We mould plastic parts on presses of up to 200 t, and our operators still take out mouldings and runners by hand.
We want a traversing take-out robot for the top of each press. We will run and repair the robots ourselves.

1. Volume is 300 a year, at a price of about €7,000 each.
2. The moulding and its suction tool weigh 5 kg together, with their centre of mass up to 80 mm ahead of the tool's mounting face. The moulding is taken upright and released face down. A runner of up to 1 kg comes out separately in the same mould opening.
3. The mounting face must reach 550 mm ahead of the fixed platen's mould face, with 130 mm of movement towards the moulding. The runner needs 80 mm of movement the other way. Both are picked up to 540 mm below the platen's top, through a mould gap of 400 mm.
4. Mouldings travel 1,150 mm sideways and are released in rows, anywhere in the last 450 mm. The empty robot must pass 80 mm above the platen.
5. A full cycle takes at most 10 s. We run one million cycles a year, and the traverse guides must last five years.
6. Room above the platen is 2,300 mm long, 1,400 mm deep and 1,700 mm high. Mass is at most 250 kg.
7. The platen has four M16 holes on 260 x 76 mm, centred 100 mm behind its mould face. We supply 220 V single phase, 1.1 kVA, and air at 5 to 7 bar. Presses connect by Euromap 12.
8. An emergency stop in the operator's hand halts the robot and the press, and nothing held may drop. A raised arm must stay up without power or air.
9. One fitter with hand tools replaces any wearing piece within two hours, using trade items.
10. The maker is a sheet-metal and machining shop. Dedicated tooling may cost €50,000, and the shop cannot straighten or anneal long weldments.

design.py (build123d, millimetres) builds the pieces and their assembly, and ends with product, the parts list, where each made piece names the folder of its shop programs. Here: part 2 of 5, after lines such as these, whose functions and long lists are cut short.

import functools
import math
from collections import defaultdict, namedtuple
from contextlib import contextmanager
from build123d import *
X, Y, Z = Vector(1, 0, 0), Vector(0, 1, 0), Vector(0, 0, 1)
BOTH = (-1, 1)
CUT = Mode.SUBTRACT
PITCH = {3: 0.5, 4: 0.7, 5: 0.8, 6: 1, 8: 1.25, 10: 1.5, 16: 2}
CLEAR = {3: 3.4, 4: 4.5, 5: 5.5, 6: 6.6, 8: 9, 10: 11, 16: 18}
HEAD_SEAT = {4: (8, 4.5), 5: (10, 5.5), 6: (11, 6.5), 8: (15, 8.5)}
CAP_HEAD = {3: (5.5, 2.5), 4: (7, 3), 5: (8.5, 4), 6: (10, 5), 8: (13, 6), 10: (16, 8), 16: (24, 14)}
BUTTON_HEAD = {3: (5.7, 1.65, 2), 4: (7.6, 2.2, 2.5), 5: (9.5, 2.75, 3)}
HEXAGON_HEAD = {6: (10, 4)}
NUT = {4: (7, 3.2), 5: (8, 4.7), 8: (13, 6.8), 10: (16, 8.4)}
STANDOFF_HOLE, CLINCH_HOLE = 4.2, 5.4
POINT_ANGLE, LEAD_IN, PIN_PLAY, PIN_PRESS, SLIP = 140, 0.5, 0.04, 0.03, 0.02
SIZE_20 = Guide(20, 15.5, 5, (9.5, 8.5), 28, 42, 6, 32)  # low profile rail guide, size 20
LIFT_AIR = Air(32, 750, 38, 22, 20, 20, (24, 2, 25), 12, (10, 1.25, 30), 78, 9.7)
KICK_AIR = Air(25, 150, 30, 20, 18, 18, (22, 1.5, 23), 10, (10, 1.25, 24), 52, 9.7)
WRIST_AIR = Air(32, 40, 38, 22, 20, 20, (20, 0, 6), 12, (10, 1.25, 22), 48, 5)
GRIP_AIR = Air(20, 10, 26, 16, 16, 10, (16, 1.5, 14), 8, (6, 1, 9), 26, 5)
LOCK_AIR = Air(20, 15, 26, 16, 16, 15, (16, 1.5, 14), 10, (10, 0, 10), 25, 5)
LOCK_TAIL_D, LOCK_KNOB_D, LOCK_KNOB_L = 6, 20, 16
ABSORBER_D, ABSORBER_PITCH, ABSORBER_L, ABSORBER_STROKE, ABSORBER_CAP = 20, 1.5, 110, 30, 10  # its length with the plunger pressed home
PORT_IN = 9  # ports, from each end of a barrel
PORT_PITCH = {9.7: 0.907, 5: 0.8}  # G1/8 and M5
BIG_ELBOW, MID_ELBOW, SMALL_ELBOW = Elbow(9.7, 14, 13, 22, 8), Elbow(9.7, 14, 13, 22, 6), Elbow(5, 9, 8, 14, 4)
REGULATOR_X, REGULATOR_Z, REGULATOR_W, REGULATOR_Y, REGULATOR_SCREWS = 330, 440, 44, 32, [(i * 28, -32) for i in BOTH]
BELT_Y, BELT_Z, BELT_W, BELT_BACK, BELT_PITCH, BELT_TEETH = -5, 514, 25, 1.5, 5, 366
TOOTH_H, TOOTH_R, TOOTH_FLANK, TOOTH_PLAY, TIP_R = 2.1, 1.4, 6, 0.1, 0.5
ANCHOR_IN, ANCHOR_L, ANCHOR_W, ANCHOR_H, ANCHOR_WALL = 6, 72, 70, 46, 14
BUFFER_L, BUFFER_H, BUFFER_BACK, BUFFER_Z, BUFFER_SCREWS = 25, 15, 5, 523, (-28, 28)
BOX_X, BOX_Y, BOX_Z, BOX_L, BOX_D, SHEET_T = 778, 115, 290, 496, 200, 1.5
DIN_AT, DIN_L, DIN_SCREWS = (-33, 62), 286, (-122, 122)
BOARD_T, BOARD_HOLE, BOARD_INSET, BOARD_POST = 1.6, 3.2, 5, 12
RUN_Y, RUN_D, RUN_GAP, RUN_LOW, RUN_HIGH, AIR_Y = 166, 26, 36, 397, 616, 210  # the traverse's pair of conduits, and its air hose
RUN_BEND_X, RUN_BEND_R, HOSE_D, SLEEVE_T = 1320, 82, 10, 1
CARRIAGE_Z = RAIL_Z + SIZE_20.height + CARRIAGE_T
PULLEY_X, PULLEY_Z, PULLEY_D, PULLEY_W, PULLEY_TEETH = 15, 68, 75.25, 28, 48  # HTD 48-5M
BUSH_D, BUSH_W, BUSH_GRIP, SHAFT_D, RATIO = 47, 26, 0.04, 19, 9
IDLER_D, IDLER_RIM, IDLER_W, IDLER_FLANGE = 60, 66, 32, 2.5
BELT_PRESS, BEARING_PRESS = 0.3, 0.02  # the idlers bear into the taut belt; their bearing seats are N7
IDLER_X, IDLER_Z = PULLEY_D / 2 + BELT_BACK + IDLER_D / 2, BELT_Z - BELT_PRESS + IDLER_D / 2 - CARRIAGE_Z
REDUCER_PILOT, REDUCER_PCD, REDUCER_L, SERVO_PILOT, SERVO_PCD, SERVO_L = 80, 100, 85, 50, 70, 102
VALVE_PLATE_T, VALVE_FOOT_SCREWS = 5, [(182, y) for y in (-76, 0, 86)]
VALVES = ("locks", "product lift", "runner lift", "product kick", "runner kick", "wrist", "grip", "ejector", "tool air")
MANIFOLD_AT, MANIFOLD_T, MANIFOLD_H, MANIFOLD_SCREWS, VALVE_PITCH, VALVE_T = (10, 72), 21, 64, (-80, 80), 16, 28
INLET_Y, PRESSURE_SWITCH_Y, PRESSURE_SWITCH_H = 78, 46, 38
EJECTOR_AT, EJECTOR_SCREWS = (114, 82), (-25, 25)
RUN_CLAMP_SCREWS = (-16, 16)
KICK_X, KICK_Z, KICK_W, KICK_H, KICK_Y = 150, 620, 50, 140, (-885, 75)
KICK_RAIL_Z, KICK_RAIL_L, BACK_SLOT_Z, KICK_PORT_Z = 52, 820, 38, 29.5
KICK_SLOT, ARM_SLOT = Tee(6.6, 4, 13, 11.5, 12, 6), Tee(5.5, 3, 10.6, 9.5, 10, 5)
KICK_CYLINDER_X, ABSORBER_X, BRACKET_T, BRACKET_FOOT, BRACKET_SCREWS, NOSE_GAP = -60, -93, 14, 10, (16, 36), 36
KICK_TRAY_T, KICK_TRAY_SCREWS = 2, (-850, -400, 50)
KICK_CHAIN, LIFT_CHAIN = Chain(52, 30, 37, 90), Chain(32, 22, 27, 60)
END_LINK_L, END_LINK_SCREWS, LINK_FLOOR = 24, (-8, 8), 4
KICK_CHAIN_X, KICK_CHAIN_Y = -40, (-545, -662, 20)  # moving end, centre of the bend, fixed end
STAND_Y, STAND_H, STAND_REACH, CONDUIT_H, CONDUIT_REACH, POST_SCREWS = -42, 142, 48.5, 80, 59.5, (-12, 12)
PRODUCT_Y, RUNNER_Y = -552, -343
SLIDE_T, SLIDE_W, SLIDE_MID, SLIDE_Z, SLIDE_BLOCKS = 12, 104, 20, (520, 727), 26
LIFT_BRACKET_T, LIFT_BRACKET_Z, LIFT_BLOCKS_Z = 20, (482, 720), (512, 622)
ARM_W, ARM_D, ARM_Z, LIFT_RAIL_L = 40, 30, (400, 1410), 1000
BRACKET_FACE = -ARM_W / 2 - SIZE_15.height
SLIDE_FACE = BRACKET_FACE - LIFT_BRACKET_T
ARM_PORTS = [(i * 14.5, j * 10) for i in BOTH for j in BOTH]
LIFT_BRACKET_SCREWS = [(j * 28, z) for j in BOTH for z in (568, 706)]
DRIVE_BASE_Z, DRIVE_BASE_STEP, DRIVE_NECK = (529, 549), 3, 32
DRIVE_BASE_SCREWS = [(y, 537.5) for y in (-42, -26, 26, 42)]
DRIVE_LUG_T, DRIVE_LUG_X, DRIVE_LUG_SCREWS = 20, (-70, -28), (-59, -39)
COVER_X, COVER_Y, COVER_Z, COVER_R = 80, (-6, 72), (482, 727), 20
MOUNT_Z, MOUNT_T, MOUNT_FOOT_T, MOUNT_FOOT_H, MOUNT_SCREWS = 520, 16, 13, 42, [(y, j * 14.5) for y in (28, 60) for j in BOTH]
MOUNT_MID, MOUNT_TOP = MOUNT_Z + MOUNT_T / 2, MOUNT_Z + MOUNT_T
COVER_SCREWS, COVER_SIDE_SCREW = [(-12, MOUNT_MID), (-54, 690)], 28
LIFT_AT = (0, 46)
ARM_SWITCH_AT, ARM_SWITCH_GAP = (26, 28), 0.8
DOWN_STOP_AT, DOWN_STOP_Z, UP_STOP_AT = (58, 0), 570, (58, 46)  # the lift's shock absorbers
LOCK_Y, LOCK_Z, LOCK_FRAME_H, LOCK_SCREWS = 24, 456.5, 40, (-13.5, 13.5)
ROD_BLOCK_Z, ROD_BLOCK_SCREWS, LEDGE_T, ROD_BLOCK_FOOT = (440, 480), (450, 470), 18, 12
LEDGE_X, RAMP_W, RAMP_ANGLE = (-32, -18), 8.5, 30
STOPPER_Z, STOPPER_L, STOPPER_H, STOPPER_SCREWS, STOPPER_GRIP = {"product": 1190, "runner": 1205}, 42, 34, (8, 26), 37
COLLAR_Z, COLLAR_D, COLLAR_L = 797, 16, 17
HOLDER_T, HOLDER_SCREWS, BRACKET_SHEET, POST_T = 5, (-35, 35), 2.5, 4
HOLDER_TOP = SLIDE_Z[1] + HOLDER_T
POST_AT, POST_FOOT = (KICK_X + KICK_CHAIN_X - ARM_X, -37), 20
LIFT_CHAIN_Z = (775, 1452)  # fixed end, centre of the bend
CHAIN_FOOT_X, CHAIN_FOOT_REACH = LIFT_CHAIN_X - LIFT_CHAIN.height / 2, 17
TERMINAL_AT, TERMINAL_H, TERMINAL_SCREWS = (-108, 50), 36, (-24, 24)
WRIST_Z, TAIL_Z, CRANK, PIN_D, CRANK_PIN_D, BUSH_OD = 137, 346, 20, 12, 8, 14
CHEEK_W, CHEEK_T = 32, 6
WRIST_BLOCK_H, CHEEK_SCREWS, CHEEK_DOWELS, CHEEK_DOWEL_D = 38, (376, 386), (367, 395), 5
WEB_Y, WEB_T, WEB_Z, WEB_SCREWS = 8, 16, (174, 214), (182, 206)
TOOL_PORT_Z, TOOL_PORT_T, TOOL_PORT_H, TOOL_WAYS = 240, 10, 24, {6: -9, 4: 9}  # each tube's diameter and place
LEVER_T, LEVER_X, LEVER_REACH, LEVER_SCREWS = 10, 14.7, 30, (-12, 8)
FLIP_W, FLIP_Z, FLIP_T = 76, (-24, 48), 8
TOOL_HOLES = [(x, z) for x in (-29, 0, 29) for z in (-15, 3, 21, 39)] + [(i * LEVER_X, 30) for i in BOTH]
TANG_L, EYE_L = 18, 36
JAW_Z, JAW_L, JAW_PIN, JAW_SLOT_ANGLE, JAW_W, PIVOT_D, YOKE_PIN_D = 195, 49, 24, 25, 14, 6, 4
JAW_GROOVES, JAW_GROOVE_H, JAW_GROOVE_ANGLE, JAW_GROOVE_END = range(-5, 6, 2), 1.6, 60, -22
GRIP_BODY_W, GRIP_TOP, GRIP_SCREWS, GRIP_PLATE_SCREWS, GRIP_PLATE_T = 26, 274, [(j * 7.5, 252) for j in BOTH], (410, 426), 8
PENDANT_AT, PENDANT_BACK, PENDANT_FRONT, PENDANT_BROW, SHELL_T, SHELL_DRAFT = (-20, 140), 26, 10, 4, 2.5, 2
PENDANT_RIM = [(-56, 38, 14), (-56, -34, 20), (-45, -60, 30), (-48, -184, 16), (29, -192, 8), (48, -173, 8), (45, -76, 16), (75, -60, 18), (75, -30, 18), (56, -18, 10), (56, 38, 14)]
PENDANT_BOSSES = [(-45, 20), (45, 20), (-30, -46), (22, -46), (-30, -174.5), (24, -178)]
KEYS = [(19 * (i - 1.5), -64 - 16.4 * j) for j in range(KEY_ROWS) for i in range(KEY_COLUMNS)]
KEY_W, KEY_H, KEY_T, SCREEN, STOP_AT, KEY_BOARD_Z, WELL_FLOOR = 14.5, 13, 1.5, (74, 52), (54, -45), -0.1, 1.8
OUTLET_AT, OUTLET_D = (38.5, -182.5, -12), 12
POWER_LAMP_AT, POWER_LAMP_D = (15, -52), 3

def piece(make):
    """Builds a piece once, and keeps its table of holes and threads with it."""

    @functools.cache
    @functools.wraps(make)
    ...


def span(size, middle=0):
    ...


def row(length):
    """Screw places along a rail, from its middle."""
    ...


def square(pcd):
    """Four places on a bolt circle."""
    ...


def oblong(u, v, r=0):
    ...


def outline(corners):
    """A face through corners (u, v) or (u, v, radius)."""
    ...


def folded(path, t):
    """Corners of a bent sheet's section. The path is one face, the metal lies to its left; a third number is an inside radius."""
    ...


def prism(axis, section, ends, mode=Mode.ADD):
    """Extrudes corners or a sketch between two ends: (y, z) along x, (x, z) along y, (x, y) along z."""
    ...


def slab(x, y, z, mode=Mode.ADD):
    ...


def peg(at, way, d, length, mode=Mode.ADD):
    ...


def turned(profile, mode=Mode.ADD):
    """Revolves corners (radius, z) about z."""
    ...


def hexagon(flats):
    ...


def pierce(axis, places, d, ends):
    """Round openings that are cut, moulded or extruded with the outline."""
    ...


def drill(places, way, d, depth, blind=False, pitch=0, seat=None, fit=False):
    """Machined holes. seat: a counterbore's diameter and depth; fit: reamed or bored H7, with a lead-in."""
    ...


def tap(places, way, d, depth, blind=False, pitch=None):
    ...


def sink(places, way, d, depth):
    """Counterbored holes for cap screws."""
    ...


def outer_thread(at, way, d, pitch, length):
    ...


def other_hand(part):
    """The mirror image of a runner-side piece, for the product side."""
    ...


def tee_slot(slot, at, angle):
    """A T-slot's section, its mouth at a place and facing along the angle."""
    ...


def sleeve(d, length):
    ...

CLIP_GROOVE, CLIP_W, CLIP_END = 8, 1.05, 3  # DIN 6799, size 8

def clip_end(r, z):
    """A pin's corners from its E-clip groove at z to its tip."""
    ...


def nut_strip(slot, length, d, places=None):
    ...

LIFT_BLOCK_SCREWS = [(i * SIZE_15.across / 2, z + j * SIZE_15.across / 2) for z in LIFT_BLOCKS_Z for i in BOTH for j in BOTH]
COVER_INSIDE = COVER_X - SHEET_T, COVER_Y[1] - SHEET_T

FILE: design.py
@piece
def make_drive_base():
    """Reaches from the slide plate under the kick beam."""
    (low, high), end, tip, neck = (z - KICK_Z for z in DRIVE_BASE_Z), KICK_W / 2 + SIZE_20.height, DRIVE_LUG_X[0], DRIVE_NECK / 2
    half = [(end, SLIDE_W / 2, 1), (28, SLIDE_W / 2, 4), (16, neck, 10), (tip, neck, 4)]
    with BuildPart() as base:
        prism("z", half + [(x, -y, r) for x, y, r in half[::-1]], (low, high))
        slab((29, end), span(SLIDE_W), (high - DRIVE_BASE_STEP, high), CUT)  # clears the guide blocks
        tap([(end, y, z - KICK_Z) for y, z in DRIVE_BASE_SCREWS], -X, 6, 12, blind=True)
        sink([(x, 0, low) for x in DRIVE_LUG_SCREWS], Z, 8, high - low)
    return base.part


def drive_lug(rod_z):
    """Stands on the drive base behind the kick beam, takes the cylinder's rod and meets the shock absorbers."""
    (far, near), low = DRIVE_LUG_X, DRIVE_BASE_Z[1] - KICK_Z
    with BuildPart() as lug:
        prism("y", [(far, low), (near, low), (near, rod_z + 12, 4), (ABSORBER_X - 9, rod_z + 12, 4), (ABSORBER_X - 9, rod_z - 12, 8)], span(DRIVE_LUG_T))
        tap([(KICK_CYLINDER_X, DRIVE_LUG_T / 2, rod_z)], -Y, KICK_AIR.tip[0], DRIVE_LUG_T, pitch=KICK_AIR.tip[1])
        tap([(x, 0, low) for x in DRIVE_LUG_SCREWS], Z, 8, 15, blind=True)
    return lug.part


@piece
def make_product_drive_lug():
    return drive_lug(BACK_SLOT_Z)


@piece
def make_runner_drive_lug():
    return drive_lug(-BACK_SLOT_Z)


@piece
def make_runner_lift_bracket():
    t, (low, high) = LIFT_BRACKET_T, (z - KICK_Z for z in LIFT_BRACKET_Z)
    with BuildPart() as bracket:
        prism("x", oblong((-20, COVER_INSIDE[1]), (low, high), 2), (0, t))
        prism("x", oblong((26, 58), (-36, 58), 12), (0, t), CUT)  # lightening window
        sink([(0, y, z - KICK_Z) for y, z in LIFT_BLOCK_SCREWS], X, 4, t)
        sink([(0, y, MOUNT_MID + z - KICK_Z) for y, z in MOUNT_SCREWS], X, 6, t)
        sink([(t, SLIDE_MID + y, z - KICK_Z) for y, z in LIFT_BRACKET_SCREWS], -X, 6, t)
        tap([(t / 2, LOCK_Y + y, low) for y in LOCK_SCREWS], Z, 5, 11.5, blind=True)
        tap([(COVER_SCREWS[1][0] - SLIDE_FACE, COVER_INSIDE[1], COVER_SCREWS[1][1] - KICK_Z)], -Y, 4, 10, blind=True)
    return bracket.part


@piece
def make_product_lift_bracket():
    return other_hand(make_runner_lift_bracket())


@piece
def make_cylinder_mount():
    (right, outer), top, inner, lobe = COVER_INSIDE, MOUNT_T / 2, 18, DOWN_STOP_AT[0] - 14.5
    with BuildPart() as mount:
        prism("z", [(BRACKET_FACE, inner), (lobe, inner, 6.5), (lobe, -16, 8), (right, -16, 8), (right, outer, COVER_R), (BRACKET_FACE, outer)], span(MOUNT_T))
        slab((BRACKET_FACE, BRACKET_FACE + MOUNT_FOOT_T), (inner, outer), span(MOUNT_FOOT_H))  # takes the shock absorbers' blows
        drill([(*LIFT_AT, top)], -Z, LIFT_AIR.nose[0] + 0.5, MOUNT_T)
        tap([(*DOWN_STOP_AT, top), (*UP_STOP_AT, top)], -Z, ABSORBER_D, MOUNT_T, pitch=ABSORBER_PITCH)
        tap([(*ARM_SWITCH_AT, top)], -Z, 8, MOUNT_T, pitch=1)
        tap([(BRACKET_FACE, y, z) for y, z in MOUNT_SCREWS], X, 6, MOUNT_FOOT_T)
        tap([(COVER_SCREWS[0][0], outer, 0)], -Y, 4, 10, blind=True)
        tap([(right, COVER_SIDE_SCREW, 0)], -X, 4, 10, blind=True)
    return mount.part


@piece
def make_lock_frame():
    top = LIFT_BRACKET_Z[0] - LOCK_Z
    with BuildPart() as frame:
        prism("x", oblong(span(40), (top - LOCK_FRAME_H, top), 1), (0, LIFT_BRACKET_T))
        tap([(0, 0, 0)], X, LOCK_AIR.nose[0], LIFT_BRACKET_T, pitch=LOCK_AIR.nose[1])
        drill([(LIFT_BRACKET_T / 2, y, top) for y in LOCK_SCREWS], -Z, CLEAR[5], LOCK_FRAME_H)
    return frame.part


@piece
def make_runner_slide_cover():
    with BuildPart() as cover:
        prism("z", folded([(COVER_X, COVER_Y[0]), (COVER_X, COVER_Y[1], COVER_R - SHEET_T), (SLIDE_FACE, COVER_Y[1])], SHEET_T), [z - KICK_Z for z in COVER_Z])
        pierce("y", [(x, z - KICK_Z) for x, z in COVER_SCREWS], CLEAR[4], (COVER_INSIDE[1], COVER_Y[1]))
        pierce("x", [(COVER_SIDE_SCREW, MOUNT_MID - KICK_Z)], CLEAR[4], (COVER_INSIDE[0], COVER_X))
    return cover.part


@piece
def make_product_slide_cover():
    return other_hand(make_runner_slide_cover())


@piece
def make_terminal_holder():
    top = HOLDER_T / 2
    with BuildPart() as holder:
        prism("z", [(SLIDE_FACE, -32, 2), (SLIDE_FACE, COVER_Y[1], 2), (-142, COVER_Y[1], 6), (POST_AT[0] - 22, 20, 6), (POST_AT[0] - 22, -46, 4), (-140, -46, 6)], span(HOLDER_T))
        drill([(SLIDE_FACE - SLIDE_T / 2, SLIDE_MID + y, top) for y in HOLDER_SCREWS], -Z, CLEAR[4], HOLDER_T)
        tap([(POST_AT[0] + x, POST_AT[1], top) for x in POST_SCREWS] + [(CHAIN_FOOT_X - CHAIN_FOOT_REACH, y, top) for y in END_LINK_SCREWS], -Z, 4, HOLDER_T)
        tap([(TERMINAL_AT[0] + x, TERMINAL_AT[1], top) for x in TERMINAL_SCREWS], -Z, 3, HOLDER_T)
    return holder.part


@piece
def make_terminal_cover():
    with BuildPart() as cover:
        prism("x", folded([(21, 1), (21, TERMINAL_H, 12), (-21, TERMINAL_H, 12), (-21, 1)], SHEET_T), span(62))
        drill([(x, 0, TERMINAL_H) for x in TERMINAL_SCREWS], -Z, CLEAR[3], SHEET_T)
    return cover.part


@piece
def make_chain_foot():
    high = LIFT_CHAIN_Z[0] + END_LINK_L / 2 - HOLDER_TOP
    with BuildPart() as foot:
        prism("y", folded([(-CHAIN_FOOT_REACH - 7, 0), (0, 0), (0, high + 12)], BRACKET_SHEET), span(LIFT_CHAIN.width))
        pierce("z", [(-CHAIN_FOOT_REACH, y) for y in END_LINK_SCREWS], CLEAR[4], (0, BRACKET_SHEET))
        pierce("x", [(y, high) for y in END_LINK_SCREWS], CLEAR[4], (-BRACKET_SHEET, 0))
    return foot.part


def post(path, holes, d, height):
    """A bent stand with its foot round the origin, and holes in its shelf."""
    with BuildPart() as stand:
        prism("x", folded([(-8, 0), *path], POST_T), span(40))
        pierce("z", [(x, 0) for x in POST_SCREWS], CLEAR[4], (0, POST_T))
        pierce("z", holes, d, (height - POST_T, height))
    return stand.part


KICK_CHAIN_LOW = KICK_Z + KICK_H / 2 + KICK_TRAY_T + KICK_CHAIN.height / 2
KICK_CHAIN_HIGH = KICK_CHAIN_LOW + 2 * KICK_CHAIN.radius
POST_H = KICK_CHAIN_HIGH - KICK_CHAIN.height / 2 - HOLDER_TOP
POST_REACH = PRODUCT_Y - POST_AT[1] - KICK_CHAIN_Y[0] + END_LINK_L / 2


@piece
def make_chain_post():
    under = POST_H - POST_T
    return post([(POST_FOOT, 0), (POST_FOOT, under), (POST_REACH + END_LINK_L / 2, under)], [(x, POST_REACH) for x in END_LINK_SCREWS], CLEAR[4], POST_H)


@piece
def make_conduit_post():
    back = CONDUIT_REACH + 32
    return post([(back, 0), (back, CONDUIT_H), (CONDUIT_REACH - 20, CONDUIT_H)], [(0, CONDUIT_REACH)], 25.4, CONDUIT_H)


# ---- Arms


def arm_section():
    with BuildSketch() as section:
        RectangleRounded(ARM_W, ARM_D, 2.5)
        RectangleRounded(17, 25, 2, mode=CUT)  # way for the air lines
        add(tee_slot(ARM_SLOT, (ARM_W / 2, 0), 0), mode=CUT)
        add(tee_slot(ARM_SLOT, (-ARM_W / 2, 0), 180), mode=CUT)
        with Locations(*ARM_PORTS):
            Circle((4 - PITCH[4]) / 2, mode=CUT)
    return section.sketch


@piece
def make_arm_profile():
    length = ARM_Z[1] - ARM_Z[0]
    with BuildPart() as arm:
        prism("z", arm_section(), (0, length))
        tap([(x, y, 0) for x, y in ARM_PORTS], Z, 4, 13)
        tap([(x, y, length) for x, y in ARM_PORTS[:2]], -Z, 4, 12)
    return arm.part


@piece
def make_top_cap():
    t, high = BRACKET_SHEET, LIFT_CHAIN_Z[1] - END_LINK_L / 2 - ARM_Z[1]
    with BuildPart() as cap:
        prism("y", folded([(-ARM_W / 2 - 1, 0), (ARM_W / 2 + t, 0), (ARM_W / 2 + t, high + 12)], t), span(LIFT_CHAIN.width))
        prism("z", oblong((-8, 9), span(25), 2), (0, t), CUT)
        pierce("z", ARM_PORTS[:2], CLEAR[4], (0, t))
        pierce("x", [(y, high) for y in END_LINK_SCREWS], CLEAR[4], (ARM_W / 2, ARM_W / 2 + t))
    return cap.part


RAMP_H = RAMP_W / math.tan(math.radians(RAMP_ANGLE))


@piece
def make_runner_rod_block():
    face, side, out, high = ARM_W / 2, ARM_D / 2 + 7, ARM_W / 2 + ROD_BLOCK_FOOT, ROD_BLOCK_Z[1] - ROD_BLOCK_Z[0]
    (near, far), end, tip = span(24, UP_STOP_AT[1]), UP_STOP_AT[0] + 12, LEDGE_X[0]
    with BuildPart() as block:
        prism("z", [(face, -12), (out, -12, 2), (out, near, 8), (end, near, 4), (end, far, 4), (tip, far), (tip, ARM_D / 2), (-7, ARM_D / 2, 8), (4, side, 8), (face, side, 6.5)], (-high, 0))  # lies on two faces of the arm
        slab((out + 10, end), (near, far), (-high, -LEDGE_T), CUT)  # the tongue that meets the shock absorber
        slab(LEDGE_X, (0, far), (-high, -LEDGE_T), CUT)  # the lock pin runs in under this ledge
        prism("y", [(tip, -RAMP_H), (tip + RAMP_W, 0), (tip, 0)], (0, far), CUT)  # a rising arm pushes the pin aside
        tap([(*LIFT_AT, 0)], -Z, LIFT_AIR.tip[0], 25, blind=True, pitch=LIFT_AIR.tip[1])
        tap([(*ARM_SWITCH_AT, 0)], -Z, 6, 13, blind=True)
        drill([(out, 0, z - ROD_BLOCK_Z[1]) for z in ROD_BLOCK_SCREWS], -X, CLEAR[5], ROD_BLOCK_FOOT)
    return block.part


@piece
def make_product_rod_block():
    return other_hand(make_runner_rod_block())


@piece
def make_stroke_stopper():
    with BuildPart() as stopper:
        prism("x", oblong(span(26), (0, STOPPER_H), 2), (0, STOPPER_L))
        drill([(STOPPER_L, 0, z) for z in STOPPER_SCREWS], -X, CLEAR[5], STOPPER_L, seat=(HEAD_SEAT[5][0], STOPPER_L - STOPPER_GRIP))
    return stopper.part


@piece
def make_stopper_nut():
    """Runs in the arm's slot under the stroke stopper."""
    return nut_strip(ARM_SLOT, STOPPER_H, 5, [z - STOPPER_H / 2 for z in STOPPER_SCREWS])


@piece
def make_limit_collar():
    """Marks the lowest setting of the stroke stopper."""
    return sleeve(COLLAR_D, COLLAR_L)


# ---- Wrist


@piece
def make_wrist_block():
    with BuildPart() as block:
        slab(span(ARM_W), span(CHEEK_W), (-WRIST_BLOCK_H, 0))
        prism("z", oblong(span(17), (-11, CHEEK_W), 6.5), (-WRIST_BLOCK_H, 0), CUT)  # the air lines leave here
        drill([(x, y, 0) for x, y in ARM_PORTS], -Z, CLEAR[4], WRIST_BLOCK_H)
        for i in BOTH:
            tap([(i * ARM_W / 2, 0, z - ARM_Z[0]) for z in CHEEK_SCREWS], X * -i, 5, 11.5)
        drill([(ARM_W / 2, 0, z - ARM_Z[0]) for z in CHEEK_DOWELS], -X, CHEEK_DOWEL_D - PIN_PRESS, ARM_W, fit=True)  # reamed in line
    return block.part


@piece
def make_wrist_cheek():
    half, face = CHEEK_W / 2, CHEEK_T / 2
    with BuildPart() as cheek:
        prism("x", [(-half, -half, half), (half, -half, half), (half, ARM_Z[0] - WRIST_Z, 1), (-half, ARM_Z[0] - WRIST_Z, 1)], span(CHEEK_T))
        drill([(face, 0, z - WRIST_Z) for z in (WRIST_Z, TAIL_Z)], -X, PIN_D, CHEEK_T, fit=True)
        drill([(face, 0, z - WRIST_Z) for z in CHEEK_DOWELS], -X, CHEEK_DOWEL_D + SLIP, CHEEK_T, fit=True)
        drill([(face, 0, z - WRIST_Z) for z in CHEEK_SCREWS] + [(face, WEB_Y, z - WRIST_Z) for z in WEB_SCREWS], -X, CLEAR[5], CHEEK_T)
        tap([(face, 0, TOOL_PORT_Z - WRIST_Z)], -X, 5, CHEEK_T)
    return cheek.part


@piece
def make_wrist_web():
    """Bolted between the cheeks behind the piston rod, it closes them to a frame."""
    with BuildPart() as web:
        slab(span(ARM_W), span(WEB_T), [z - WRIST_Z for z in WEB_Z])
        for i in BOTH:
            tap([(i * ARM_W / 2, 0, z - WRIST_Z) for z in WEB_SCREWS], X * -i, 5, 12, blind=True)
    return web.part


PIN_GRIP, PIN_HEAD = ARM_W + 2 * CHEEK_T + 0.4, (24, 6)


@piece
def make_wrist_pin():
    r, head, thick = (PIN_D - PIN_PLAY) / 2, PIN_HEAD[0] / 2, PIN_HEAD[1]
    with BuildPart() as pin:
        turned([(0, -thick), (head - 1, -thick), (head, 1 - thick), (head, 0), (r, 0), *clip_end(r, PIN_GRIP)])
    return pin.part


@piece
def make_flip_lever():
    face = LEVER_T / 2
    with BuildPart() as lever:
        prism("x", [(-LEVER_REACH, -20), (14, -13, 13), (14, 10, 13), (-12, 31, 8), (-LEVER_REACH, 31)], span(LEVER_T))
        drill([(face, 0, 0)], -X, BUSH_OD, LEVER_T, fit=True)
        drill([(face, -CRANK, CRANK)], -X, CRANK_PIN_D - PIN_PRESS, LEVER_T, fit=True)
        tap([(0, -LEVER_REACH, z) for z in LEVER_SCREWS], Y, 5, 11, blind=True)
    return lever.part


@piece
def make_flip_plate():
    with BuildPart() as plate:
        prism("y", oblong(span(FLIP_W), FLIP_Z, 3), (-FLIP_T, 0))
        sink([(i * LEVER_X, -FLIP_T, z) for i in BOTH for z in LEVER_SCREWS], Y, 5, FLIP_T)
        tap([(x, -FLIP_T, z) for x, z in TOOL_HOLES], Y, 6, FLIP_T)
    return plate.part


@piece
def make_rod_eye():
    with BuildPart() as eye:
        prism("x", [(-8, -8, 8), (8, -8, 8), (8, EYE_L), (-8, EYE_L)], span(18))
        drill([(9, 0, 0)], -X, CRANK_PIN_D + 0.05, 18, fit=True)
        tap([(0, 0, EYE_L)], -Z, WRIST_AIR.tip[0], 17, blind=True, pitch=WRIST_AIR.tip[1])
    return eye.part


# ---- Runner gripper


@piece
def make_gripper_plate():
    with BuildPart() as plate:
        prism("x", oblong(span(ARM_D), (GRIP_SCREWS[0][1] - 10 - ARM_Z[0], GRIP_PLATE_SCREWS[1] + 10 - ARM_Z[0]), 3), (0, GRIP_PLATE_T))
        drill([(GRIP_PLATE_T, y, z - ARM_Z[0]) for y, z in GRIP_SCREWS + [(0, z) for z in GRIP_PLATE_SCREWS]], -X, CLEAR[5], GRIP_PLATE_T)
    return plate.part


@piece
def make_gripper_body():
    half, top, fork = GRIP_BODY_W / 2, GRIP_TOP - JAW_Z, 47
    with BuildPart() as body:
        slab((-half, ARM_W / 2), span(GRIP_BODY_W), (fork + 2, top))
        slab(span(GRIP_BODY_W), span(GRIP_BODY_W), (-9, top))
        prism("x", oblong(span(JAW_W + 0.4), (-20, fork), 6.5), span(GRIP_BODY_W), CUT)
        drill([(0, 0, top)], -Z, GRIP_AIR.nose[0] - GRIP_AIR.nose[1], top - fork + 8, blind=True)
        tap([(0, 0, top)], -Z, GRIP_AIR.nose[0], 17, pitch=GRIP_AIR.nose[1])
        tap([(ARM_W / 2, y, z - JAW_Z) for y, z in GRIP_SCREWS], -X, 5, 9.5, blind=True)
        drill([(0, -half, 0)], Y, PIVOT_D - PIN_PRESS, GRIP_BODY_W, fit=True)
        drill([(0, -half, JAW_PIN)], Y, CLEAR[5], GRIP_BODY_W)  # the yoke pin is pressed in through here
    return body.part


@piece
def make_gripper_yoke():
    top = GRIP_TOP - GRIP_AIR.reach + GRIP_AIR.tip[2] - JAW_Z - JAW_PIN
    with BuildPart() as yoke:
        prism("y", [(-5, -5, 5), (5, -5, 5), (5, top), (-5, top)], span(10))
        for j in BOTH:
            slab(span(10), (j * 1.8, j * 5), (-5, 19), CUT)
        drill([(0, 1.8, 0)], -Y, YOKE_PIN_D - 0.02, 3.6, fit=True)
        tap([(0, 0, top)], -Z, GRIP_AIR.tip[0], 11, blind=True)
    return yoke.part


JAW_SLOT = Vector(math.sin(math.radians(JAW_SLOT_ANGLE)), 0, -math.cos(math.radians(JAW_SLOT_ANGLE)))


@piece
def make_gripper_jaw():
    half = JAW_W / 2
    face = [(0, -JAW_L), (0, -43), (0.8, -38, 6.5), (0, -33)]  # with a shallow notch for the sprue
    groove = JAW_GROOVE_H * math.tan(math.radians(JAW_GROOVE_ANGLE / 2))
    with BuildPart() as jaw:
        prism("y", [*face, (0, -14, 6.5), (-8, -6, 4), (-8, 31, 6), (5, 31, 6), (12, 14, 8), (12, -30, 10), (7, -JAW_L, 2)], (-half, -2))
        prism("y", [*face, (0, -18), (12, -18), (12, -30, 10), (7, -JAW_L, 2)], (-2, half))
        peg((0, -2, 0), Y, 14, 1.9)
        for y in JAW_GROOVES:  # teeth across the pull of the kick
            prism("z", [(0, y - groove), (JAW_GROOVE_H, y), (0, y + groove)], (-JAW_L, JAW_GROOVE_END), CUT)
            with Locations(Plane((0, y, JAW_GROOVE_END), -Z, X)):
                Cone(groove, 0, JAW_GROOVE_H, align=(Align.CENTER, Align.CENTER, Align.MIN), mode=CUT)
        with BuildSketch(Plane.XZ):
            with Locations((JAW_SLOT.X * 6, JAW_PIN + JAW_SLOT.Z * 6)):
                SlotCenterToCenter(14, YOKE_PIN_D + 0.1, rotation=JAW_SLOT_ANGLE - 90)
        extrude(amount=half, mode=CUT)
        drill([(0, -0.1, 0)], -Y, PIVOT_D + 0.1, half - 0.1, fit=True)
    return jaw.part


# ---- Pendant


def drafted(corners, z, height, mode=Mode.ADD, inset=0, draft=SHELL_DRAFT):
    """A form that narrows away from z, up or down by the height's sign."""
    face = outline(corners)
    face = Face(face.outer_wire().offset_2d(-inset)) if inset else face
    form = Solid.extrude_taper(face if face.normal_at().Z > 0 else -face, Z * abs(height), draft)
    add(Pos(0, 0, z) * (form if height > 0 else form.mirror(Plane.XY)), mode=mode)


def cones(places, d_low, d_high, ends, mode=Mode.ADD):
    with Locations(*[(x, y, ends[0]) for x, y in places]):
        Cone(d_low / 2, d_high / 2, ends[1] - ends[0], align=(Align.CENTER, Align.CENTER, Align.MIN), mode=mode)


def pendant_form(height, inset=0):
    """The outer form of the front (height above the seam) or back shell, or with the wall as inset its hollow."""
    way = math.copysign(1, height)
    with BuildPart() as form:
        drafted(PENDANT_RIM, 0, height - way * inset, inset=inset)
        fillet(form.faces().sort_by(Axis.Z)[-1 if height > 0 else 0].edges(), 4 - inset)
        if height > 0:  # raised brow round the screen
            drafted([(-50, 33, 9), (-50, -33, 9), (39, -33, 8), (50, -22, 8), (50, 33, 9)], height - inset, PENDANT_BROW, inset=0.7 * inset, draft=20)
            if not inset:
                fillet(form.faces().sort_by(Axis.Z)[-1].edges(), 3)
    return form.part


@piece
def make_pendant_front():
    outer, hollow = pendant_form(PENDANT_FRONT), pendant_form(PENDANT_FRONT, SHELL_T)
    seat, ceiling = KEY_BOARD_Z + BOARD_T, PENDANT_FRONT - SHELL_T
    with BuildPart() as shell:
        add(outer)
        add(hollow, mode=CUT)
        for bosses, top in ((PENDANT_BOSSES[2:], ceiling), (PENDANT_BOSSES[:2], ceiling + PENDANT_BROW)):
            cones(bosses, 6.4, 6.8, (seat, top + 0.5))
            cones(bosses, 2.4, 2.2, (seat, top + 1), CUT)
        prism("z", oblong(span(SCREEN[0]), span(SCREEN[1]), 1), (ceiling, PENDANT_FRONT + PENDANT_BROW), CUT)
        pierce("z", [STOP_AT], 16.2, (ceiling, PENDANT_FRONT))
        pierce("z", [POWER_LAMP_AT], POWER_LAMP_D, (ceiling, PENDANT_FRONT))
        with BuildSketch(Plane.XY.offset(ceiling)):
            with Locations(*KEYS):
                RectangleRounded(KEY_W + 0.5, KEY_H + 0.5, 1.5)
        extrude(amount=SHELL_T, mode=CUT)
    return shell.part


def screw_wells():
    with BuildPart() as wells:
        cones(PENDANT_BOSSES, 7.2, 6.2, (-PENDANT_BACK, KEY_BOARD_Z - WELL_FLOOR))
    return wells.part


@piece
def make_pendant_back(outlet=True):
    outer, hollow, wells = pendant_form(-PENDANT_BACK), pendant_form(-PENDANT_BACK, SHELL_T), screw_wells()
    with BuildPart() as shell:
        add(outer)
        add(hollow, mode=CUT)
        cones(PENDANT_BOSSES, 10.6, 9.4, (1 - PENDANT_BACK, KEY_BOARD_Z))  # screw wells, which carry the board
        add(wells, mode=CUT)
        pierce("z", PENDANT_BOSSES, BOARD_HOLE, (KEY_BOARD_Z - WELL_FLOOR, KEY_BOARD_Z))
        if outlet:
            drill([OUTLET_AT], (Y - X).normalized(), OUTLET_D, SHELL_T + 1)
    return shell.part


@piece
def make_key_cap():
    with BuildPart() as key:
        prism("z", oblong(span(KEY_W + 2.5), span(KEY_H + 2.5), 2), (-KEY_T, 0))  # flange under the shell
        drafted(oblong(span(KEY_W), span(KEY_H), 1.5), 0, SHELL_T + KEY_T)
        drafted(oblong(span(KEY_W - 2 * KEY_T), span(KEY_H - 2 * KEY_T), 1), -KEY_T, SHELL_T + KEY_T, CUT)
        cones([(0, 0)], 2.8, 3, (-KEY_T, SHELL_T + 0.5))
    return key.part


KEY_BOARD = [(-50, 33, 8), (-50, -32, 4), (-40, -56, 4), (-42, -182, 8), (28, -184, 4), (41, -170, 4), (40, -62, 2), (36, -58, 2), (36, -28, 2), (50, -16, 2), (50, 33, 8)]


@piece
def make_key_board():
    with BuildPart() as board:
        prism("z", KEY_BOARD, (0, BOARD_T))
        pierce("z", PENDANT_BOSSES, BOARD_HOLE, (0, BOARD_T))
    return board.part


# ---- Bought: fasteners


@piece
def make_cap_screw(d, length):
    head, key = CAP_HEAD[d]
    with BuildPart() as screw:
        turned([(0, -length), (0.4 * d, -length), (d / 2, 0.1 * d - length), (d / 2, 0), (head / 2, 0), (head / 2, 0.9 * d), (head / 2 - 0.1 * d, d), (0, d)])
        prism("z", hexagon(key), (0.45 * d, d), CUT)
    return screw.part


@piece
def make_button_screw(d, length):
    head, high, key = BUTTON_HEAD[d]
    with BuildPart() as screw:
        turned([(0, -length), (0.4 * d, -length), (d / 2, 0.1 * d - length), (d / 2, 0), (head / 2, 0), (head / 2, 0.2 * high), (0.34 * head, high, 0.4 * d), (0, high)])
        prism("z", hexagon(key), (0.4 * high, high), CUT)
    return screw.part


@piece
def make_hexagon_screw(d, length):
    flats, high = HEXAGON_HEAD[d]
    with BuildPart() as screw:
        turned([(0, -length), (0.4 * d, -length), (d / 2, 0.1 * d - length), (d / 2, 0), (0, 0)])
        prism("z", hexagon(flats), (0, high))
    return screw.part


@piece
def make_tapping_screw():
    with BuildPart() as screw:
        turned([(0, -9.5), (0.3, -9.5), (1.45, -7.2), (1.45, 0), (2.75, 0), (2.75, 1.4), (1.8, 2.4), (0, 2.4)])
        slab(span(3), span(0.7), (1.1, 2.4), CUT)
        slab(span(0.7), span(3), (1.1, 2.4), CUT)
    return screw.part


@piece
def make_nut(d, pitch, flats, height):
    with BuildPart() as nut:
        prism("z", hexagon(flats), (0, height))
        tap([(0, 0, 0)], Z, d, height, pitch=pitch)
    return nut.part


@piece
def make_lock_nut(d, collar):
    """A nut with a nylon insert."""
    flats, height = NUT[d]
    with BuildPart() as nut:
        prism("z", hexagon(flats), (0, height))
        cones([(0, 0)], 0.94 * flats, 0.8 * flats, (height, height + collar))
        tap([(0, 0, 0)], Z, d, height + collar)
    return nut.part


@piece
def make_slot_nut(slot, d):
    with BuildPart() as nut:
        slab(span(15), span(slot.nut_w), (-slot.nut_t, 0))
        tap([(0, 0, 0)], -Z, d, slot.nut_t)
    return nut.part


@piece
def make_ring(bore, d, length):
    """Bearing rings, bushes, standoffs and washers."""
    with BuildPart() as ring:
        turned(oblong((bore / 2, d / 2), (0, length)))
    return ring.part


@piece
def make_pin(d, start, end):
    """Dowels, studs and threaded rods."""
    with BuildPart() as pin:
        turned([(0, start), (d / 2 - 0.4, start), (d / 2, start + 0.4), (d / 2, end - 0.4), (d / 2 - 0.4, end), (0, end)])
    return pin.part


@piece
def make_clinch_nut():
    with BuildPart() as nut:
        turned([(2, -0.9), (CLINCH_HOLE / 2, -0.9), (CLINCH_HOLE / 2, 0), (3.95, 0), (3.95, 2), (2, 2)])
    return nut.part


@piece
def make_board_spacer():
    with BuildPart() as spacer:
        prism("z", hexagon(5.5), (0, BOARD_POST))
        peg((0, 0, 0), -Z, 3, 6)
        tap([(0, 0, BOARD_POST)], -Z, 3, 7)
        outer_thread((0, 0, 0), -Z, 3, PITCH[3], 6)
    return spacer.part


@piece
def make_e_clip():
    with BuildPart() as clip:
        turned(oblong((CLIP_GROOVE / 2, 8), (0, 1)))
        slab((0, 8), span(6.5), (0, 1), CUT)
    return clip.part


# ---- Bought: guides and traverse drive


def rail_section(guide, play=0):
    w, h = guide.rail_w / 2 + play, guide.rail_h
    half = [(w, 0), (w, 0.3 * h + play), (w - 2.2, 0.42 * h + play), (w - 2.2, 0.6 * h - play), (w, 0.72 * h - play), (w, h - 1), (w - 1, h + play)]
    return half + [(-u, v) for u, v in half[::-1]]


@piece
def make_rail(guide, length):
    with BuildPart() as rail:
        prism("x", rail_section(guide), span(length))
        drill([(x, 0, guide.rail_h) for x in row(length)], -Z, CLEAR[guide.screw], guide.rail_h, seat=guide.seat)
    return rail.part


@piece
def make_guide_block(guide, length, rows):
    with BuildPart() as block:
        slab(span(length - 21), span(guide.block_w), (guide.under, guide.height))
        prism("x", oblong(span(guide.block_w - 1), (guide.under, guide.height - 0.6), 2), span(length))  # ball returns and wipers
        prism("x", rail_section(guide, 0.03), span(length), CUT)
        tap([(i * guide.across / 2, j * guide.across / 2, guide.height) for i in rows for j in BOTH], -Z, guide.screw, 8)
    return block.part


@piece
def make_end_buffer():
    """Bridges the belt anchor's mouth, and meets the carriage plate's end."""
    with BuildPart() as buffer:
        prism("y", [(0, -BUFFER_H / 2), (0, BUFFER_H / 2), (-BUFFER_L, BUFFER_H / 2, 1), (-BUFFER_L, -BUFFER_H / 2, 1)], span(ANCHOR_W))
        drill([(-BUFFER_L, y, 0) for y in BUFFER_SCREWS], X, CLEAR[5], BUFFER_L, seat=(HEAD_SEAT[5][0], BUFFER_L - BUFFER_BACK))  # the heads sit on its steel back
    return buffer.part

def tooth(play=0):
    """Corners of an HTD tooth that hangs under v = 0, or with play of its groove."""
    r, flank = TOOTH_R + play, math.radians(TOOTH_FLANK)
    apex = TOOTH_H + play - r + r / math.sin(flank)
    return [(-apex * math.tan(flank), 0, 0), (0, -apex, r), (apex * math.tan(flank), 0, 0)]


@piece
def make_drive_pulley():
    rim, corners = math.sqrt(PULLEY_D**2 / 4 - tooth(TOOTH_PLAY)[0][0] ** 2), []
    for k in range(PULLEY_TEETH):
        for u, v, r in tooth(TOOTH_PLAY):
            p = Vector(u, rim + v).rotate(Axis.Z, -360 * k / PULLEY_TEETH)
            corners.append((p.X, p.Y, r or TIP_R))
    with BuildPart() as pulley:
        prism("z", corners, (0, PULLEY_W))
        drill([(0, 0, PULLEY_W)], -Z, BUSH_D, PULLEY_W, fit=True)
    return pulley.part


@piece
def make_belt():
    end, land = BELT_TEETH * BELT_PITCH / 2, -BELT_BACK
    teeth = [((k + 0.5) * BELT_PITCH - end + u, land + v, r) for k in range(BELT_TEETH) for u, v, r in tooth()]
    with BuildPart() as belt:
        prism("y", [(-end, 0), (-end, land), *teeth, (end, land), (end, 0)], span(BELT_W))
    return belt.part


@piece
def make_belt_loop():
    """The stretch of the belt that the idlers lift over the pulley; it travels with the carriage."""
    low, top, side = BELT_Z - CARRIAGE_Z, PULLEY_Z + PULLEY_D / 2, PULLEY_D / 2
    land, half = low - BELT_PRESS - BELT_BACK, tooth()[2][0]
    places = [Pos(0, PULLEY_Z) * Rot(0, 0, 360 * k / PULLEY_TEETH - 90) * Pos(0, side) for k in range(PULLEY_TEETH // 2 + 1)]
    places += [Pos(i * side, PULLEY_Z - drop) * Rot(0, 0, -i * 90) for i in BOTH for drop in range(BELT_PITCH, int(PULLEY_Z - IDLER_Z), BELT_PITCH)]
    with BuildPart() as loop:
        with BuildSketch(Plane.XZ):
            add(outline(folded([(-IDLER_X - 5, land), (-side, land, IDLER_D / 2), (-side, top, side), (side, top, side), (side, land, IDLER_D / 2), (IDLER_X + 5, land)], BELT_BACK)))
            with Locations(*places):
                add(outline([*tooth(), (half, BELT_BACK / 2), (-half, BELT_BACK / 2)]))
        extrude(amount=BELT_W / 2, both=True)
        slab(span(2 * IDLER_X - 12), span(2 * BELT_W), (low, 2 * top), Mode.INTERSECT)
    return loop.part


@piece
def make_keyless_bush():
    with BuildPart() as bush:
        turned(oblong(((SHAFT_D - BUSH_GRIP) / 2, (BUSH_D + BUSH_GRIP) / 2), (0, BUSH_W - 6)))
        with Locations((0, 0, BUSH_W - 3)), PolarLocations(16.5, 8):
            Cylinder(5, 6)
    return bush.part


HUB_SCREW = (11, 70)


@piece
def make_reducer_housing():
    with BuildPart() as housing:
        peg((0, 0, -4), Z, REDUCER_PILOT, 62)
        prism("z", oblong(span(90), span(90), 6), (0, 10))
        prism("z", oblong(span(62), span(62), 4), (58, REDUCER_L))
        turned([(0, -4), (12.5, -4), (12.5, 20), (30, 20), (30, 48), (11, 48), (11, 62), (18, 62), (18, 81), (SERVO_PILOT / 2, 81), (SERVO_PILOT / 2, REDUCER_L), (0, REDUCER_L)], CUT)
        pierce("z", square(REDUCER_PCD), CLEAR[6], (0, 10))
        tap([(x, y, REDUCER_L) for x, y in square(SERVO_PCD)], -Z, 4, 12)
        peg((HUB_SCREW[0], 0, HUB_SCREW[1]), -Y, 8, 31, CUT)  # for the hub screw's key
    return housing.part


@piece
def make_reducer_output():
    with BuildPart() as carrier:
        turned([(0, -50), (SHAFT_D / 2 - 1, -50), (SHAFT_D / 2, -49), (SHAFT_D / 2, -7), (15, -7), (15, -4.05), (12.47, -4.05), (12.47, 20.05), (28, 20.05), (28, 42), (6.5, 42), (6.5, 28), (0, 28)])
    return carrier.part


@piece
def make_reducer_input():
    with BuildPart() as sun:
        turned([(0, 29), (5.5, 29), (5.5, 44), (14, 44), (14, 47.95), (10.97, 47.95), (10.97, 62.05), (16, 62.05), (16, 78), (7, 78), (7, 55), (0, 55)])
        slab((0, 16), span(1.5), (63, 78), CUT)  # slit clamping hub
        peg((HUB_SCREW[0], -4, HUB_SCREW[1]), -Y, 7.6, 15, CUT)
        peg((HUB_SCREW[0], -4, HUB_SCREW[1]), Y, CLEAR[4], 4, CUT)
        tap([(HUB_SCREW[0], 0.75, HUB_SCREW[1])], Y, 4, 12)
    return sun.part


SERVO_BODY = [(30, -17), (30, 17), (23, 17), (17, 23), (17, 30), (-17, 30), (-17, 23), (-23, 17), (-30, 17), (-30, -17), (-23, -17), (-17, -23), (-17, -30), (17, -30), (17, -23), (23, -17)]
SERVO_PLUGS, SERVO_PLUG_TOP = (62, 91), 42
ROTOR_D = 36  # the loaded carriage has 19 times its inertia


@piece
def make_servo_stator():
    with BuildPart() as stator:
        peg((0, 0, -3), Z, SERVO_PILOT, 3)
        prism("z", oblong(span(60), span(60), 4), (0, 8))
        prism("z", SERVO_BODY, (8, 80))
        slab(span(22), (-SERVO_PLUG_TOP, -30), span(18, SERVO_PLUGS[0]))
        turned([(0, -3), (7.03, -3), (7.03, 16), (ROTOR_D / 2 + 0.5, 16), (ROTOR_D / 2 + 0.5, 66), (7.03, 66), (7.03, 80), (0, 80)], CUT)
        pierce("z", square(SERVO_PCD), CLEAR[4], (0, 8))
    return stator.part


@piece
def make_servo_rotor():
    with BuildPart() as rotor:
        turned([(0, -28), (7, -28), (7, 16.05), (ROTOR_D / 2, 16.05), (ROTOR_D / 2, 65.95), (7, 65.95), (7, 86), (17, 86), (17, 88), (0, 88)])
    return rotor.part


@piece
def make_servo_encoder():
    with BuildPart() as cap:
        prism("z", SERVO_BODY, (80, SERVO_L))
        peg((0, 0, 80), Z, 40, 16, CUT)
        slab(span(18), (-SERVO_PLUG_TOP, -30), span(14, SERVO_PLUGS[1]))
    return cap.part


# ---- Bought: pneumatics


def barrel_length(air):
    return air.front + air.piston + air.stroke + air.rear


def port_face(air):
    return air.cap_d / 2 - 1.5


@piece
def make_barrel(air):
    """An air cylinder's barrel: its shoulder on z = 0, its rod toward -z, its ports toward +x."""
    (nose, pitch, long), cap, tube, end = air.nose, air.cap_d / 2, air.bore / 2 + 1.5, barrel_length(air)
    gland, back, passage = air.rod_d / 2 + 0.03, end - air.rear, (air.bore + air.rod_d) / 4
    with BuildPart() as barrel:
        outside = [(nose / 2, -long), (nose / 2, 0), (cap, 0), (cap, air.front + 6), (tube, air.front + 6), (tube, back - 6), (cap, back - 6), (cap, end - 1), (cap - 1, end), (0, end)]
        turned([*outside, (0, back), (air.bore / 2, back), (air.bore / 2, air.front), (gland, air.front), (gland, -long)])
        for z, room in ((PORT_IN, air.front), (end - PORT_IN, back)):  # where a spring extends the rod, the rear port is its breather
            peg((port_face(air), 0, z), X, air.port + 6, 3, CUT)
            tap([(port_face(air), 0, z)], -X, air.port, 0.6 * air.port + 1, pitch=PORT_PITCH[air.port])
            slab((passage - 1, cap), span(2), span(2, z), CUT)
            slab(span(2, passage), span(2), (z, room), CUT)
        if air == LOCK_AIR:
            peg((0, 0, back), Z, LOCK_TAIL_D + 0.06, air.rear, CUT)
        if pitch:
            outer_thread((0, 0, 0), -Z, nose, pitch, long)
        else:
            prism("y", [(-11, end), (11, end), (11, end + TANG_L + 11, 11), (-11, end + TANG_L + 11, 11)], span(ARM_W - 0.4))
            pierce("y", [(0, end + TANG_L)], PIN_D + 0.03, span(ARM_W))
    return barrel.part


@piece
def make_rod(air):
    """Its piston and rod, drawn in."""
    (tip, pitch, long), back = air.tip, barrel_length(air) - air.rear
    with BuildPart() as rod:
        turned([(0, -air.reach), (tip / 2 - 0.8, -air.reach), (tip / 2, 0.8 - air.reach), (tip / 2, long - air.reach), (0, long - air.reach)])
        peg((0, 0, back), -Z, air.rod_d, back + air.reach - long)
        peg((0, 0, back), -Z, air.bore - 0.06, air.piston)
        if pitch:
            outer_thread((0, 0, -air.reach), Z, tip, pitch, long)
            for i in BOTH:  # spanner flats
                slab((i * tip / 2 + i / 2, i * air.rod_d), span(air.rod_d), (long - air.reach, min(long - air.reach + 6, -air.nose[2])), CUT)
        if air == LOCK_AIR:
            peg((0, 0, back), Z, LOCK_TAIL_D, air.rear + air.stroke + LOCK_KNOB_L / 2)
    return rod.part


@piece
def make_lock_knob():
    """On the lock's tail rod: draws the pin back by hand."""
    r = LOCK_KNOB_D / 2
    with BuildPart() as knob:
        turned([(0, 1), (r - 4, 1), (r - 4, 4), (r, 4, 1), (r, LOCK_KNOB_L, 5), (0, LOCK_KNOB_L)])
        peg((0, 0, 0), Z, LOCK_TAIL_D, LOCK_KNOB_L / 2, CUT)
    return knob.part


@piece
def make_elbow(elbow):
    r, long = elbow.body_d / 2, 0.6 * elbow.thread
    with BuildPart() as fitting:
        turned([(0, -long), (elbow.thread / 2, -long), (elbow.thread / 2, 0), (r, 0), (r, elbow.height + r, 2), (0, elbow.height + r)])
        peg((0, 0, elbow.height), X, elbow.body_d - 1.5, elbow.mouth)
        peg((0, 0, -long), Z, elbow.tube / 2, long + elbow.height, CUT)
        peg((-r / 2, 0, elbow.height), X, elbow.tube, elbow.mouth + r, CUT)
        outer_thread((0, 0, 0), -Z, elbow.thread, PORT_PITCH[elbow.thread], long)
    return fitting.part


@piece
def make_absorber_body():
    """The face of its plunger, pressed home, lies on z = 0."""
    r, flats, room = ABSORBER_D / 2, ABSORBER_L - 6, ABSORBER_CAP + 14
    with BuildPart() as body:
        turned([(3.03, ABSORBER_CAP), (r, ABSORBER_CAP), (r, flats), (0, flats), (0, room + ABSORBER_STROKE + 10), (6, room + ABSORBER_STROKE + 10), (6, room), (3.03, room)])
        prism("z", hexagon(15), (flats, ABSORBER_L))
        outer_thread((0, 0, ABSORBER_CAP), Z, ABSORBER_D, ABSORBER_PITCH, flats - ABSORBER_CAP)
    return body.part


@piece
def make_absorber_plunger():
    piston = ABSORBER_CAP + 14 + ABSORBER_STROKE
    with BuildPart() as plunger:
        turned([(0, 0), (7, 0), (8, 1), (8, ABSORBER_CAP), (3, ABSORBER_CAP), (3, piston), (5.97, piston), (5.97, piston + 8), (0, piston + 8)])
    return plunger.part


@piece
def make_shock_absorber():
    r, flats = ABSORBER_D / 2, ABSORBER_L - 6
    with BuildPart() as absorber:
        turned([(0, 0), (7, 0), (8, 1), (8, ABSORBER_CAP), (r, ABSORBER_CAP), (r, flats), (0, flats)])  # plunger pressed home
        prism("z", hexagon(15), (flats, ABSORBER_L))
        outer_thread((0, 0, ABSORBER_CAP), Z, ABSORBER_D, ABSORBER_PITCH, flats - ABSORBER_CAP)
    return absorber.part


@piece
def make_manifold():
    middle, top = -MANIFOLD_T / 2, MANIFOLD_H / 2
    with BuildPart() as manifold:
        slab((-MANIFOLD_T, 0), span((len(VALVES) + 2) * VALVE_PITCH), span(MANIFOLD_H))
        pierce("x", [(y, 0) for y in MANIFOLD_SCREWS], CLEAR[4], (-MANIFOLD_T, 0))
        peg((middle, INLET_Y, top), Z, 17, 14)
        peg((middle, -62, -top), -Z, 14, 24)  # silencer
        tap([(middle, PRESSURE_SWITCH_Y, top)], -Z, BIG_ELBOW.thread, 8, pitch=PORT_PITCH[BIG_ELBOW.thread])
    return manifold.part


@piece
def make_pressure_switch():
    with BuildPart() as switch:
        turned([(0, -6), (BIG_ELBOW.thread / 2, -6), (BIG_ELBOW.thread / 2, 8), (8.5, 8), (8.5, PRESSURE_SWITCH_H, 2), (0, PRESSURE_SWITCH_H)])
        prism("z", hexagon(14), (0, 8))
        outer_thread((0, 0, 0), -Z, BIG_ELBOW.thread, PORT_PITCH[BIG_ELBOW.thread], 6)
    return switch.part


VALVE_PORTS = (9, -9)


@piece
def make_valve():
    with BuildPart() as valve:
        slab((-VALVE_T, 0), span(VALVE_PITCH - 1), span(52))
        prism("y", oblong((4 - VALVE_T, -1), span(104), 2), span(VALVE_PITCH - 2))
        for z in VALVE_PORTS:
            peg((-VALVE_T, 0, z), -X, 13, 8)
    return valve.part


@piece
def make_ejector():
    with BuildPart() as ejector:
        prism("x", oblong(span(20), span(66), 2), (-MANIFOLD_T, 0))
        slab((-MANIFOLD_T - VALVE_T - 8, -MANIFOLD_T), span(18), span(38))
        pierce("x", [(0, z) for z in EJECTOR_SCREWS], CLEAR[4], (-MANIFOLD_T, 0))
    return ejector.part


@piece
def make_tool_port():
    with BuildPart() as port:
        prism("z", oblong((-TOOL_PORT_T, 0), span(30), 2), span(TOOL_PORT_H))
        pierce("x", [(0, 0)], CLEAR[5], (-TOOL_PORT_T, 0))
        for d, y in TOOL_WAYS.items():
            pierce("z", [(-TOOL_PORT_T / 2, y)], d, span(TOOL_PORT_H))
    return port.part


def service_block():
    """The body of one module of the air service unit."""
    prism("z", oblong(span(REGULATOR_W), (3, 55), 5), span(40))


@piece
def make_shut_off_valve():
    with BuildPart() as valve:
        service_block()
        peg((-REGULATOR_W / 2, REGULATOR_Y, 0), -X, 17, 16)  # air inlet
        peg((0, REGULATOR_Y, -20), -Z, 16, 30)  # silencer
        peg((0, 55, 0), Y, 32, 8)
        prism("x", oblong((60, 80), span(30), 3), span(7))  # handle, with an eye for a padlock
        pierce("x", [(72, 0)], 8, span(7))
    return valve.part


@piece
def make_filter_regulator():
    with BuildPart() as unit:
        prism("y", oblong(span(72), (-40, 15), 3), (0, 3))
        service_block()
        peg((0, REGULATOR_Y, 20), Z, 32, 26)
        peg((0, REGULATOR_Y, -20), -Z, 38, 78)
        peg((0, REGULATOR_Y, -98), -Z, 12, 14)
        peg((0, 55, 0), Y, 38, 18)
        pierce("y", REGULATOR_SCREWS, CLEAR[5], (0, 3))
    return unit.part


@piece
def make_soft_start_valve():
    with BuildPart() as valve:
        service_block()
        peg((REGULATOR_W / 2, REGULATOR_Y, 0), X, 17, 16)  # air outlet
        peg((0, REGULATOR_Y, 20), Z, 12, 10)  # filling throttle
    return valve.part


# ---- Bought: cable ways


def chain_walls(chain):
    return (7 if chain == KICK_CHAIN else 3.5), chain.width / 2, chain.height / 2


@piece
def make_chain(chain, first, last, floor):
    """An energy chain: up z by first, over toward +x, down by last. Its first link has a floor toward +x or -x."""
    (wall, wide, half), r = chain_walls(chain), chain.radius
    length = first + math.pi * r + last
    count = round(length / chain.pitch)
    pitch, links = length / count, []
    for k in range(1, count):
        s = (k + 0.5) * pitch
        a = min(max(s - first, 0) / r, math.pi)
        links.append(Pos(r - r * math.cos(a), 0, min(s, first) + r * math.sin(a) - max(s - first - math.pi * r, 0)) * Rot(0, math.degrees(a), 0))
    with BuildPart() as link:
        for j in BOTH:
            prism("y", oblong(span(chain.height - 4), span(pitch - 5), 5), (j * (wide - 1.2), j * wide))
            slab(span(2.4, j * (half - 1.8)), span(2 * (wide - wall)), span(0.45 * pitch))
        pierce("y", [(0, 0)], 6, span(chain.width))
    top, out, inner = first + r, r + half, r - half
    band = [(-half, 0), (-half, top + half, out), (2 * r + half, top + half, out), (2 * r + half, first - last), (2 * r - half, first - last), (2 * r - half, top - half, inner), (half, top - half, inner), (half, 0)]
    with BuildPart() as carrier:
        for j in BOTH:
            prism("y", band, (j * (wide - wall), j * (wide - 1.2)))
        slab((floor * (half - LINK_FLOOR), floor * half), span(2 * (wide - wall)), (0, END_LINK_L))
        pierce("x", [(y, END_LINK_L / 2) for y in END_LINK_SCREWS], CLEAR[4], span(chain.height))
        add([place * solid for place in links for solid in link.solids()], clean=False)
    return carrier.part


@piece
def make_end_link(chain):
    wall, wide, half = chain_walls(chain)
    with BuildPart() as link:
        slab(span(chain.height), span(chain.width), span(END_LINK_L - 0.4))
        slab((-half, half - LINK_FLOOR), span(2 * (wide - wall)), span(END_LINK_L), CUT)
        pierce("x", [(y, 0) for y in END_LINK_SCREWS], CLEAR[4], span(chain.height))
    return link.part


FITTING_H = 30


@piece
def make_conduit_fitting():
    with BuildPart() as fitting:
        turned([(0, -11), (12.5, -11), (12.5, 0), (16, 0), (16, FITTING_H, 2), (0, FITTING_H)])
        turned([(0, -11), (10.5, -11), (10.5, 8), (RUN_D / 2, 8), (RUN_D / 2, FITTING_H), (0, FITTING_H)], CUT)
        outer_thread((0, 0, 0), -Z, 25, 1.5, 11)
    return fitting.part


RUN_CLAMP_T = 20


@piece
def make_conduit_clamp():
    with BuildPart() as clamp:
        prism("x", oblong((-RUN_GAP, AIR_Y - RUN_Y + 10), span(44), 3), (0, RUN_CLAMP_T))
        for y, d in ((-RUN_GAP / 2, RUN_D), (RUN_GAP / 2, RUN_D), (AIR_Y - RUN_Y, HOSE_D)):
            peg((0, y, 0), -X, d + 2 * SLEEVE_T, VALVE_PLATE_T + 2)  # lines the hole in the valve plate
            pierce("x", [(y, 0)], d, span(2 * RUN_CLAMP_T))
        sink([(RUN_CLAMP_T, 0, z) for z in RUN_CLAMP_SCREWS], -X, 4, RUN_CLAMP_T)
    return clamp.part


@piece
def make_gland():
    with BuildPart() as gland:
        turned([(0, -8), (8, -8), (8, 0), (7.6, 0), (7.6, 5.5), (10.6, 5.5), (10.6, 19), (7.6, 25), (0, 25)])
        prism("z", hexagon(19), (0, 3.5))
        peg((0, 0, -8), Z, 10, 33, CUT)
    return gland.part


HOSE_OUT = LIFT_AIR.bore / 2 + 1.5 + BIG_ELBOW.tube / 2 + 0.3


@piece
def make_hose_tie():
    r = LIFT_AIR.bore / 2 + 1.5
    with BuildPart() as tie:
        for grow, mode in ((1.4, Mode.ADD), (0, CUT)):
            peg((0, 0, -4), Z, 2 * (r + grow), 8, mode)
            prism("z", [(8, -14 - grow), (HOSE_OUT + 7 + 1.6 * grow, 0, 4.1 + grow), (8, 14 + grow)], span(8), mode)
        slab((HOSE_OUT + 4.6, HOSE_OUT + 10), span(8), span(9))
    return tie.part


# ---- Bought: switches and switchgear


@piece
def make_proximity_switch(length):
    with BuildPart() as switch:
        turned([(0, 0), (4, 0), (4, length - 5), (3, length - 5), (3, length), (0, length)])
        outer_thread((0, 0, 0), Z, 8, 1, length - 5)
    return switch.part


@piece
def make_zone_switch():
    with BuildPart() as switch:
        prism("z", oblong(span(18), (-11, 19), 1.5), (0, 10))
        pierce("z", [(i * 5, 0) for i in BOTH], CLEAR[3], (0, 10))
    return switch.part


def reed_out(air):
    return air.bore / 2 + 6.5


@piece
def make_reed_switch(air):
    r = air.bore / 2 + 1.5
    with BuildPart() as switch:
        turned(oblong((r, r + 1.2), span(6)))
        slab((-2 * r, -0.3 * r), span(4 * r), span(6), CUT)
        slab((r, r + 3), span(7), span(6))
        slab(span(6, reed_out(air)), span(7), span(20))
    return switch.part


@piece
def make_din_rail():
    half = [(13.5, 0), (13.5, 6.5), (17.5, 6.5), (17.5, 7.5), (12.5, 7.5), (12.5, 1)]  # EN 60715, 35 x 7.5
    with BuildPart() as rail:
        prism("x", [(y, z) for z, y in half + [(-z, y) for z, y in half[::-1]]], span(DIN_L))
        pierce("y", [(x, 0) for x in DIN_SCREWS], CLEAR[4], (0, 1))
    return rail.part


Module = namedtuple("Module", "x width height depth")
MAINS_TERMINALS, BREAKER, FILTER = Module(-152, 30, 56, 50), Module(-114, 36, 82, 72), Module(-70, 40, 86, 66)
CONTACTOR, SUPPLY, SAFETY_RELAY = Module(-21, 45, 76, 84), Module(44, 63, 90, 105), Module(93, 22.5, 99, 114)
TERMINAL_STEP = 16
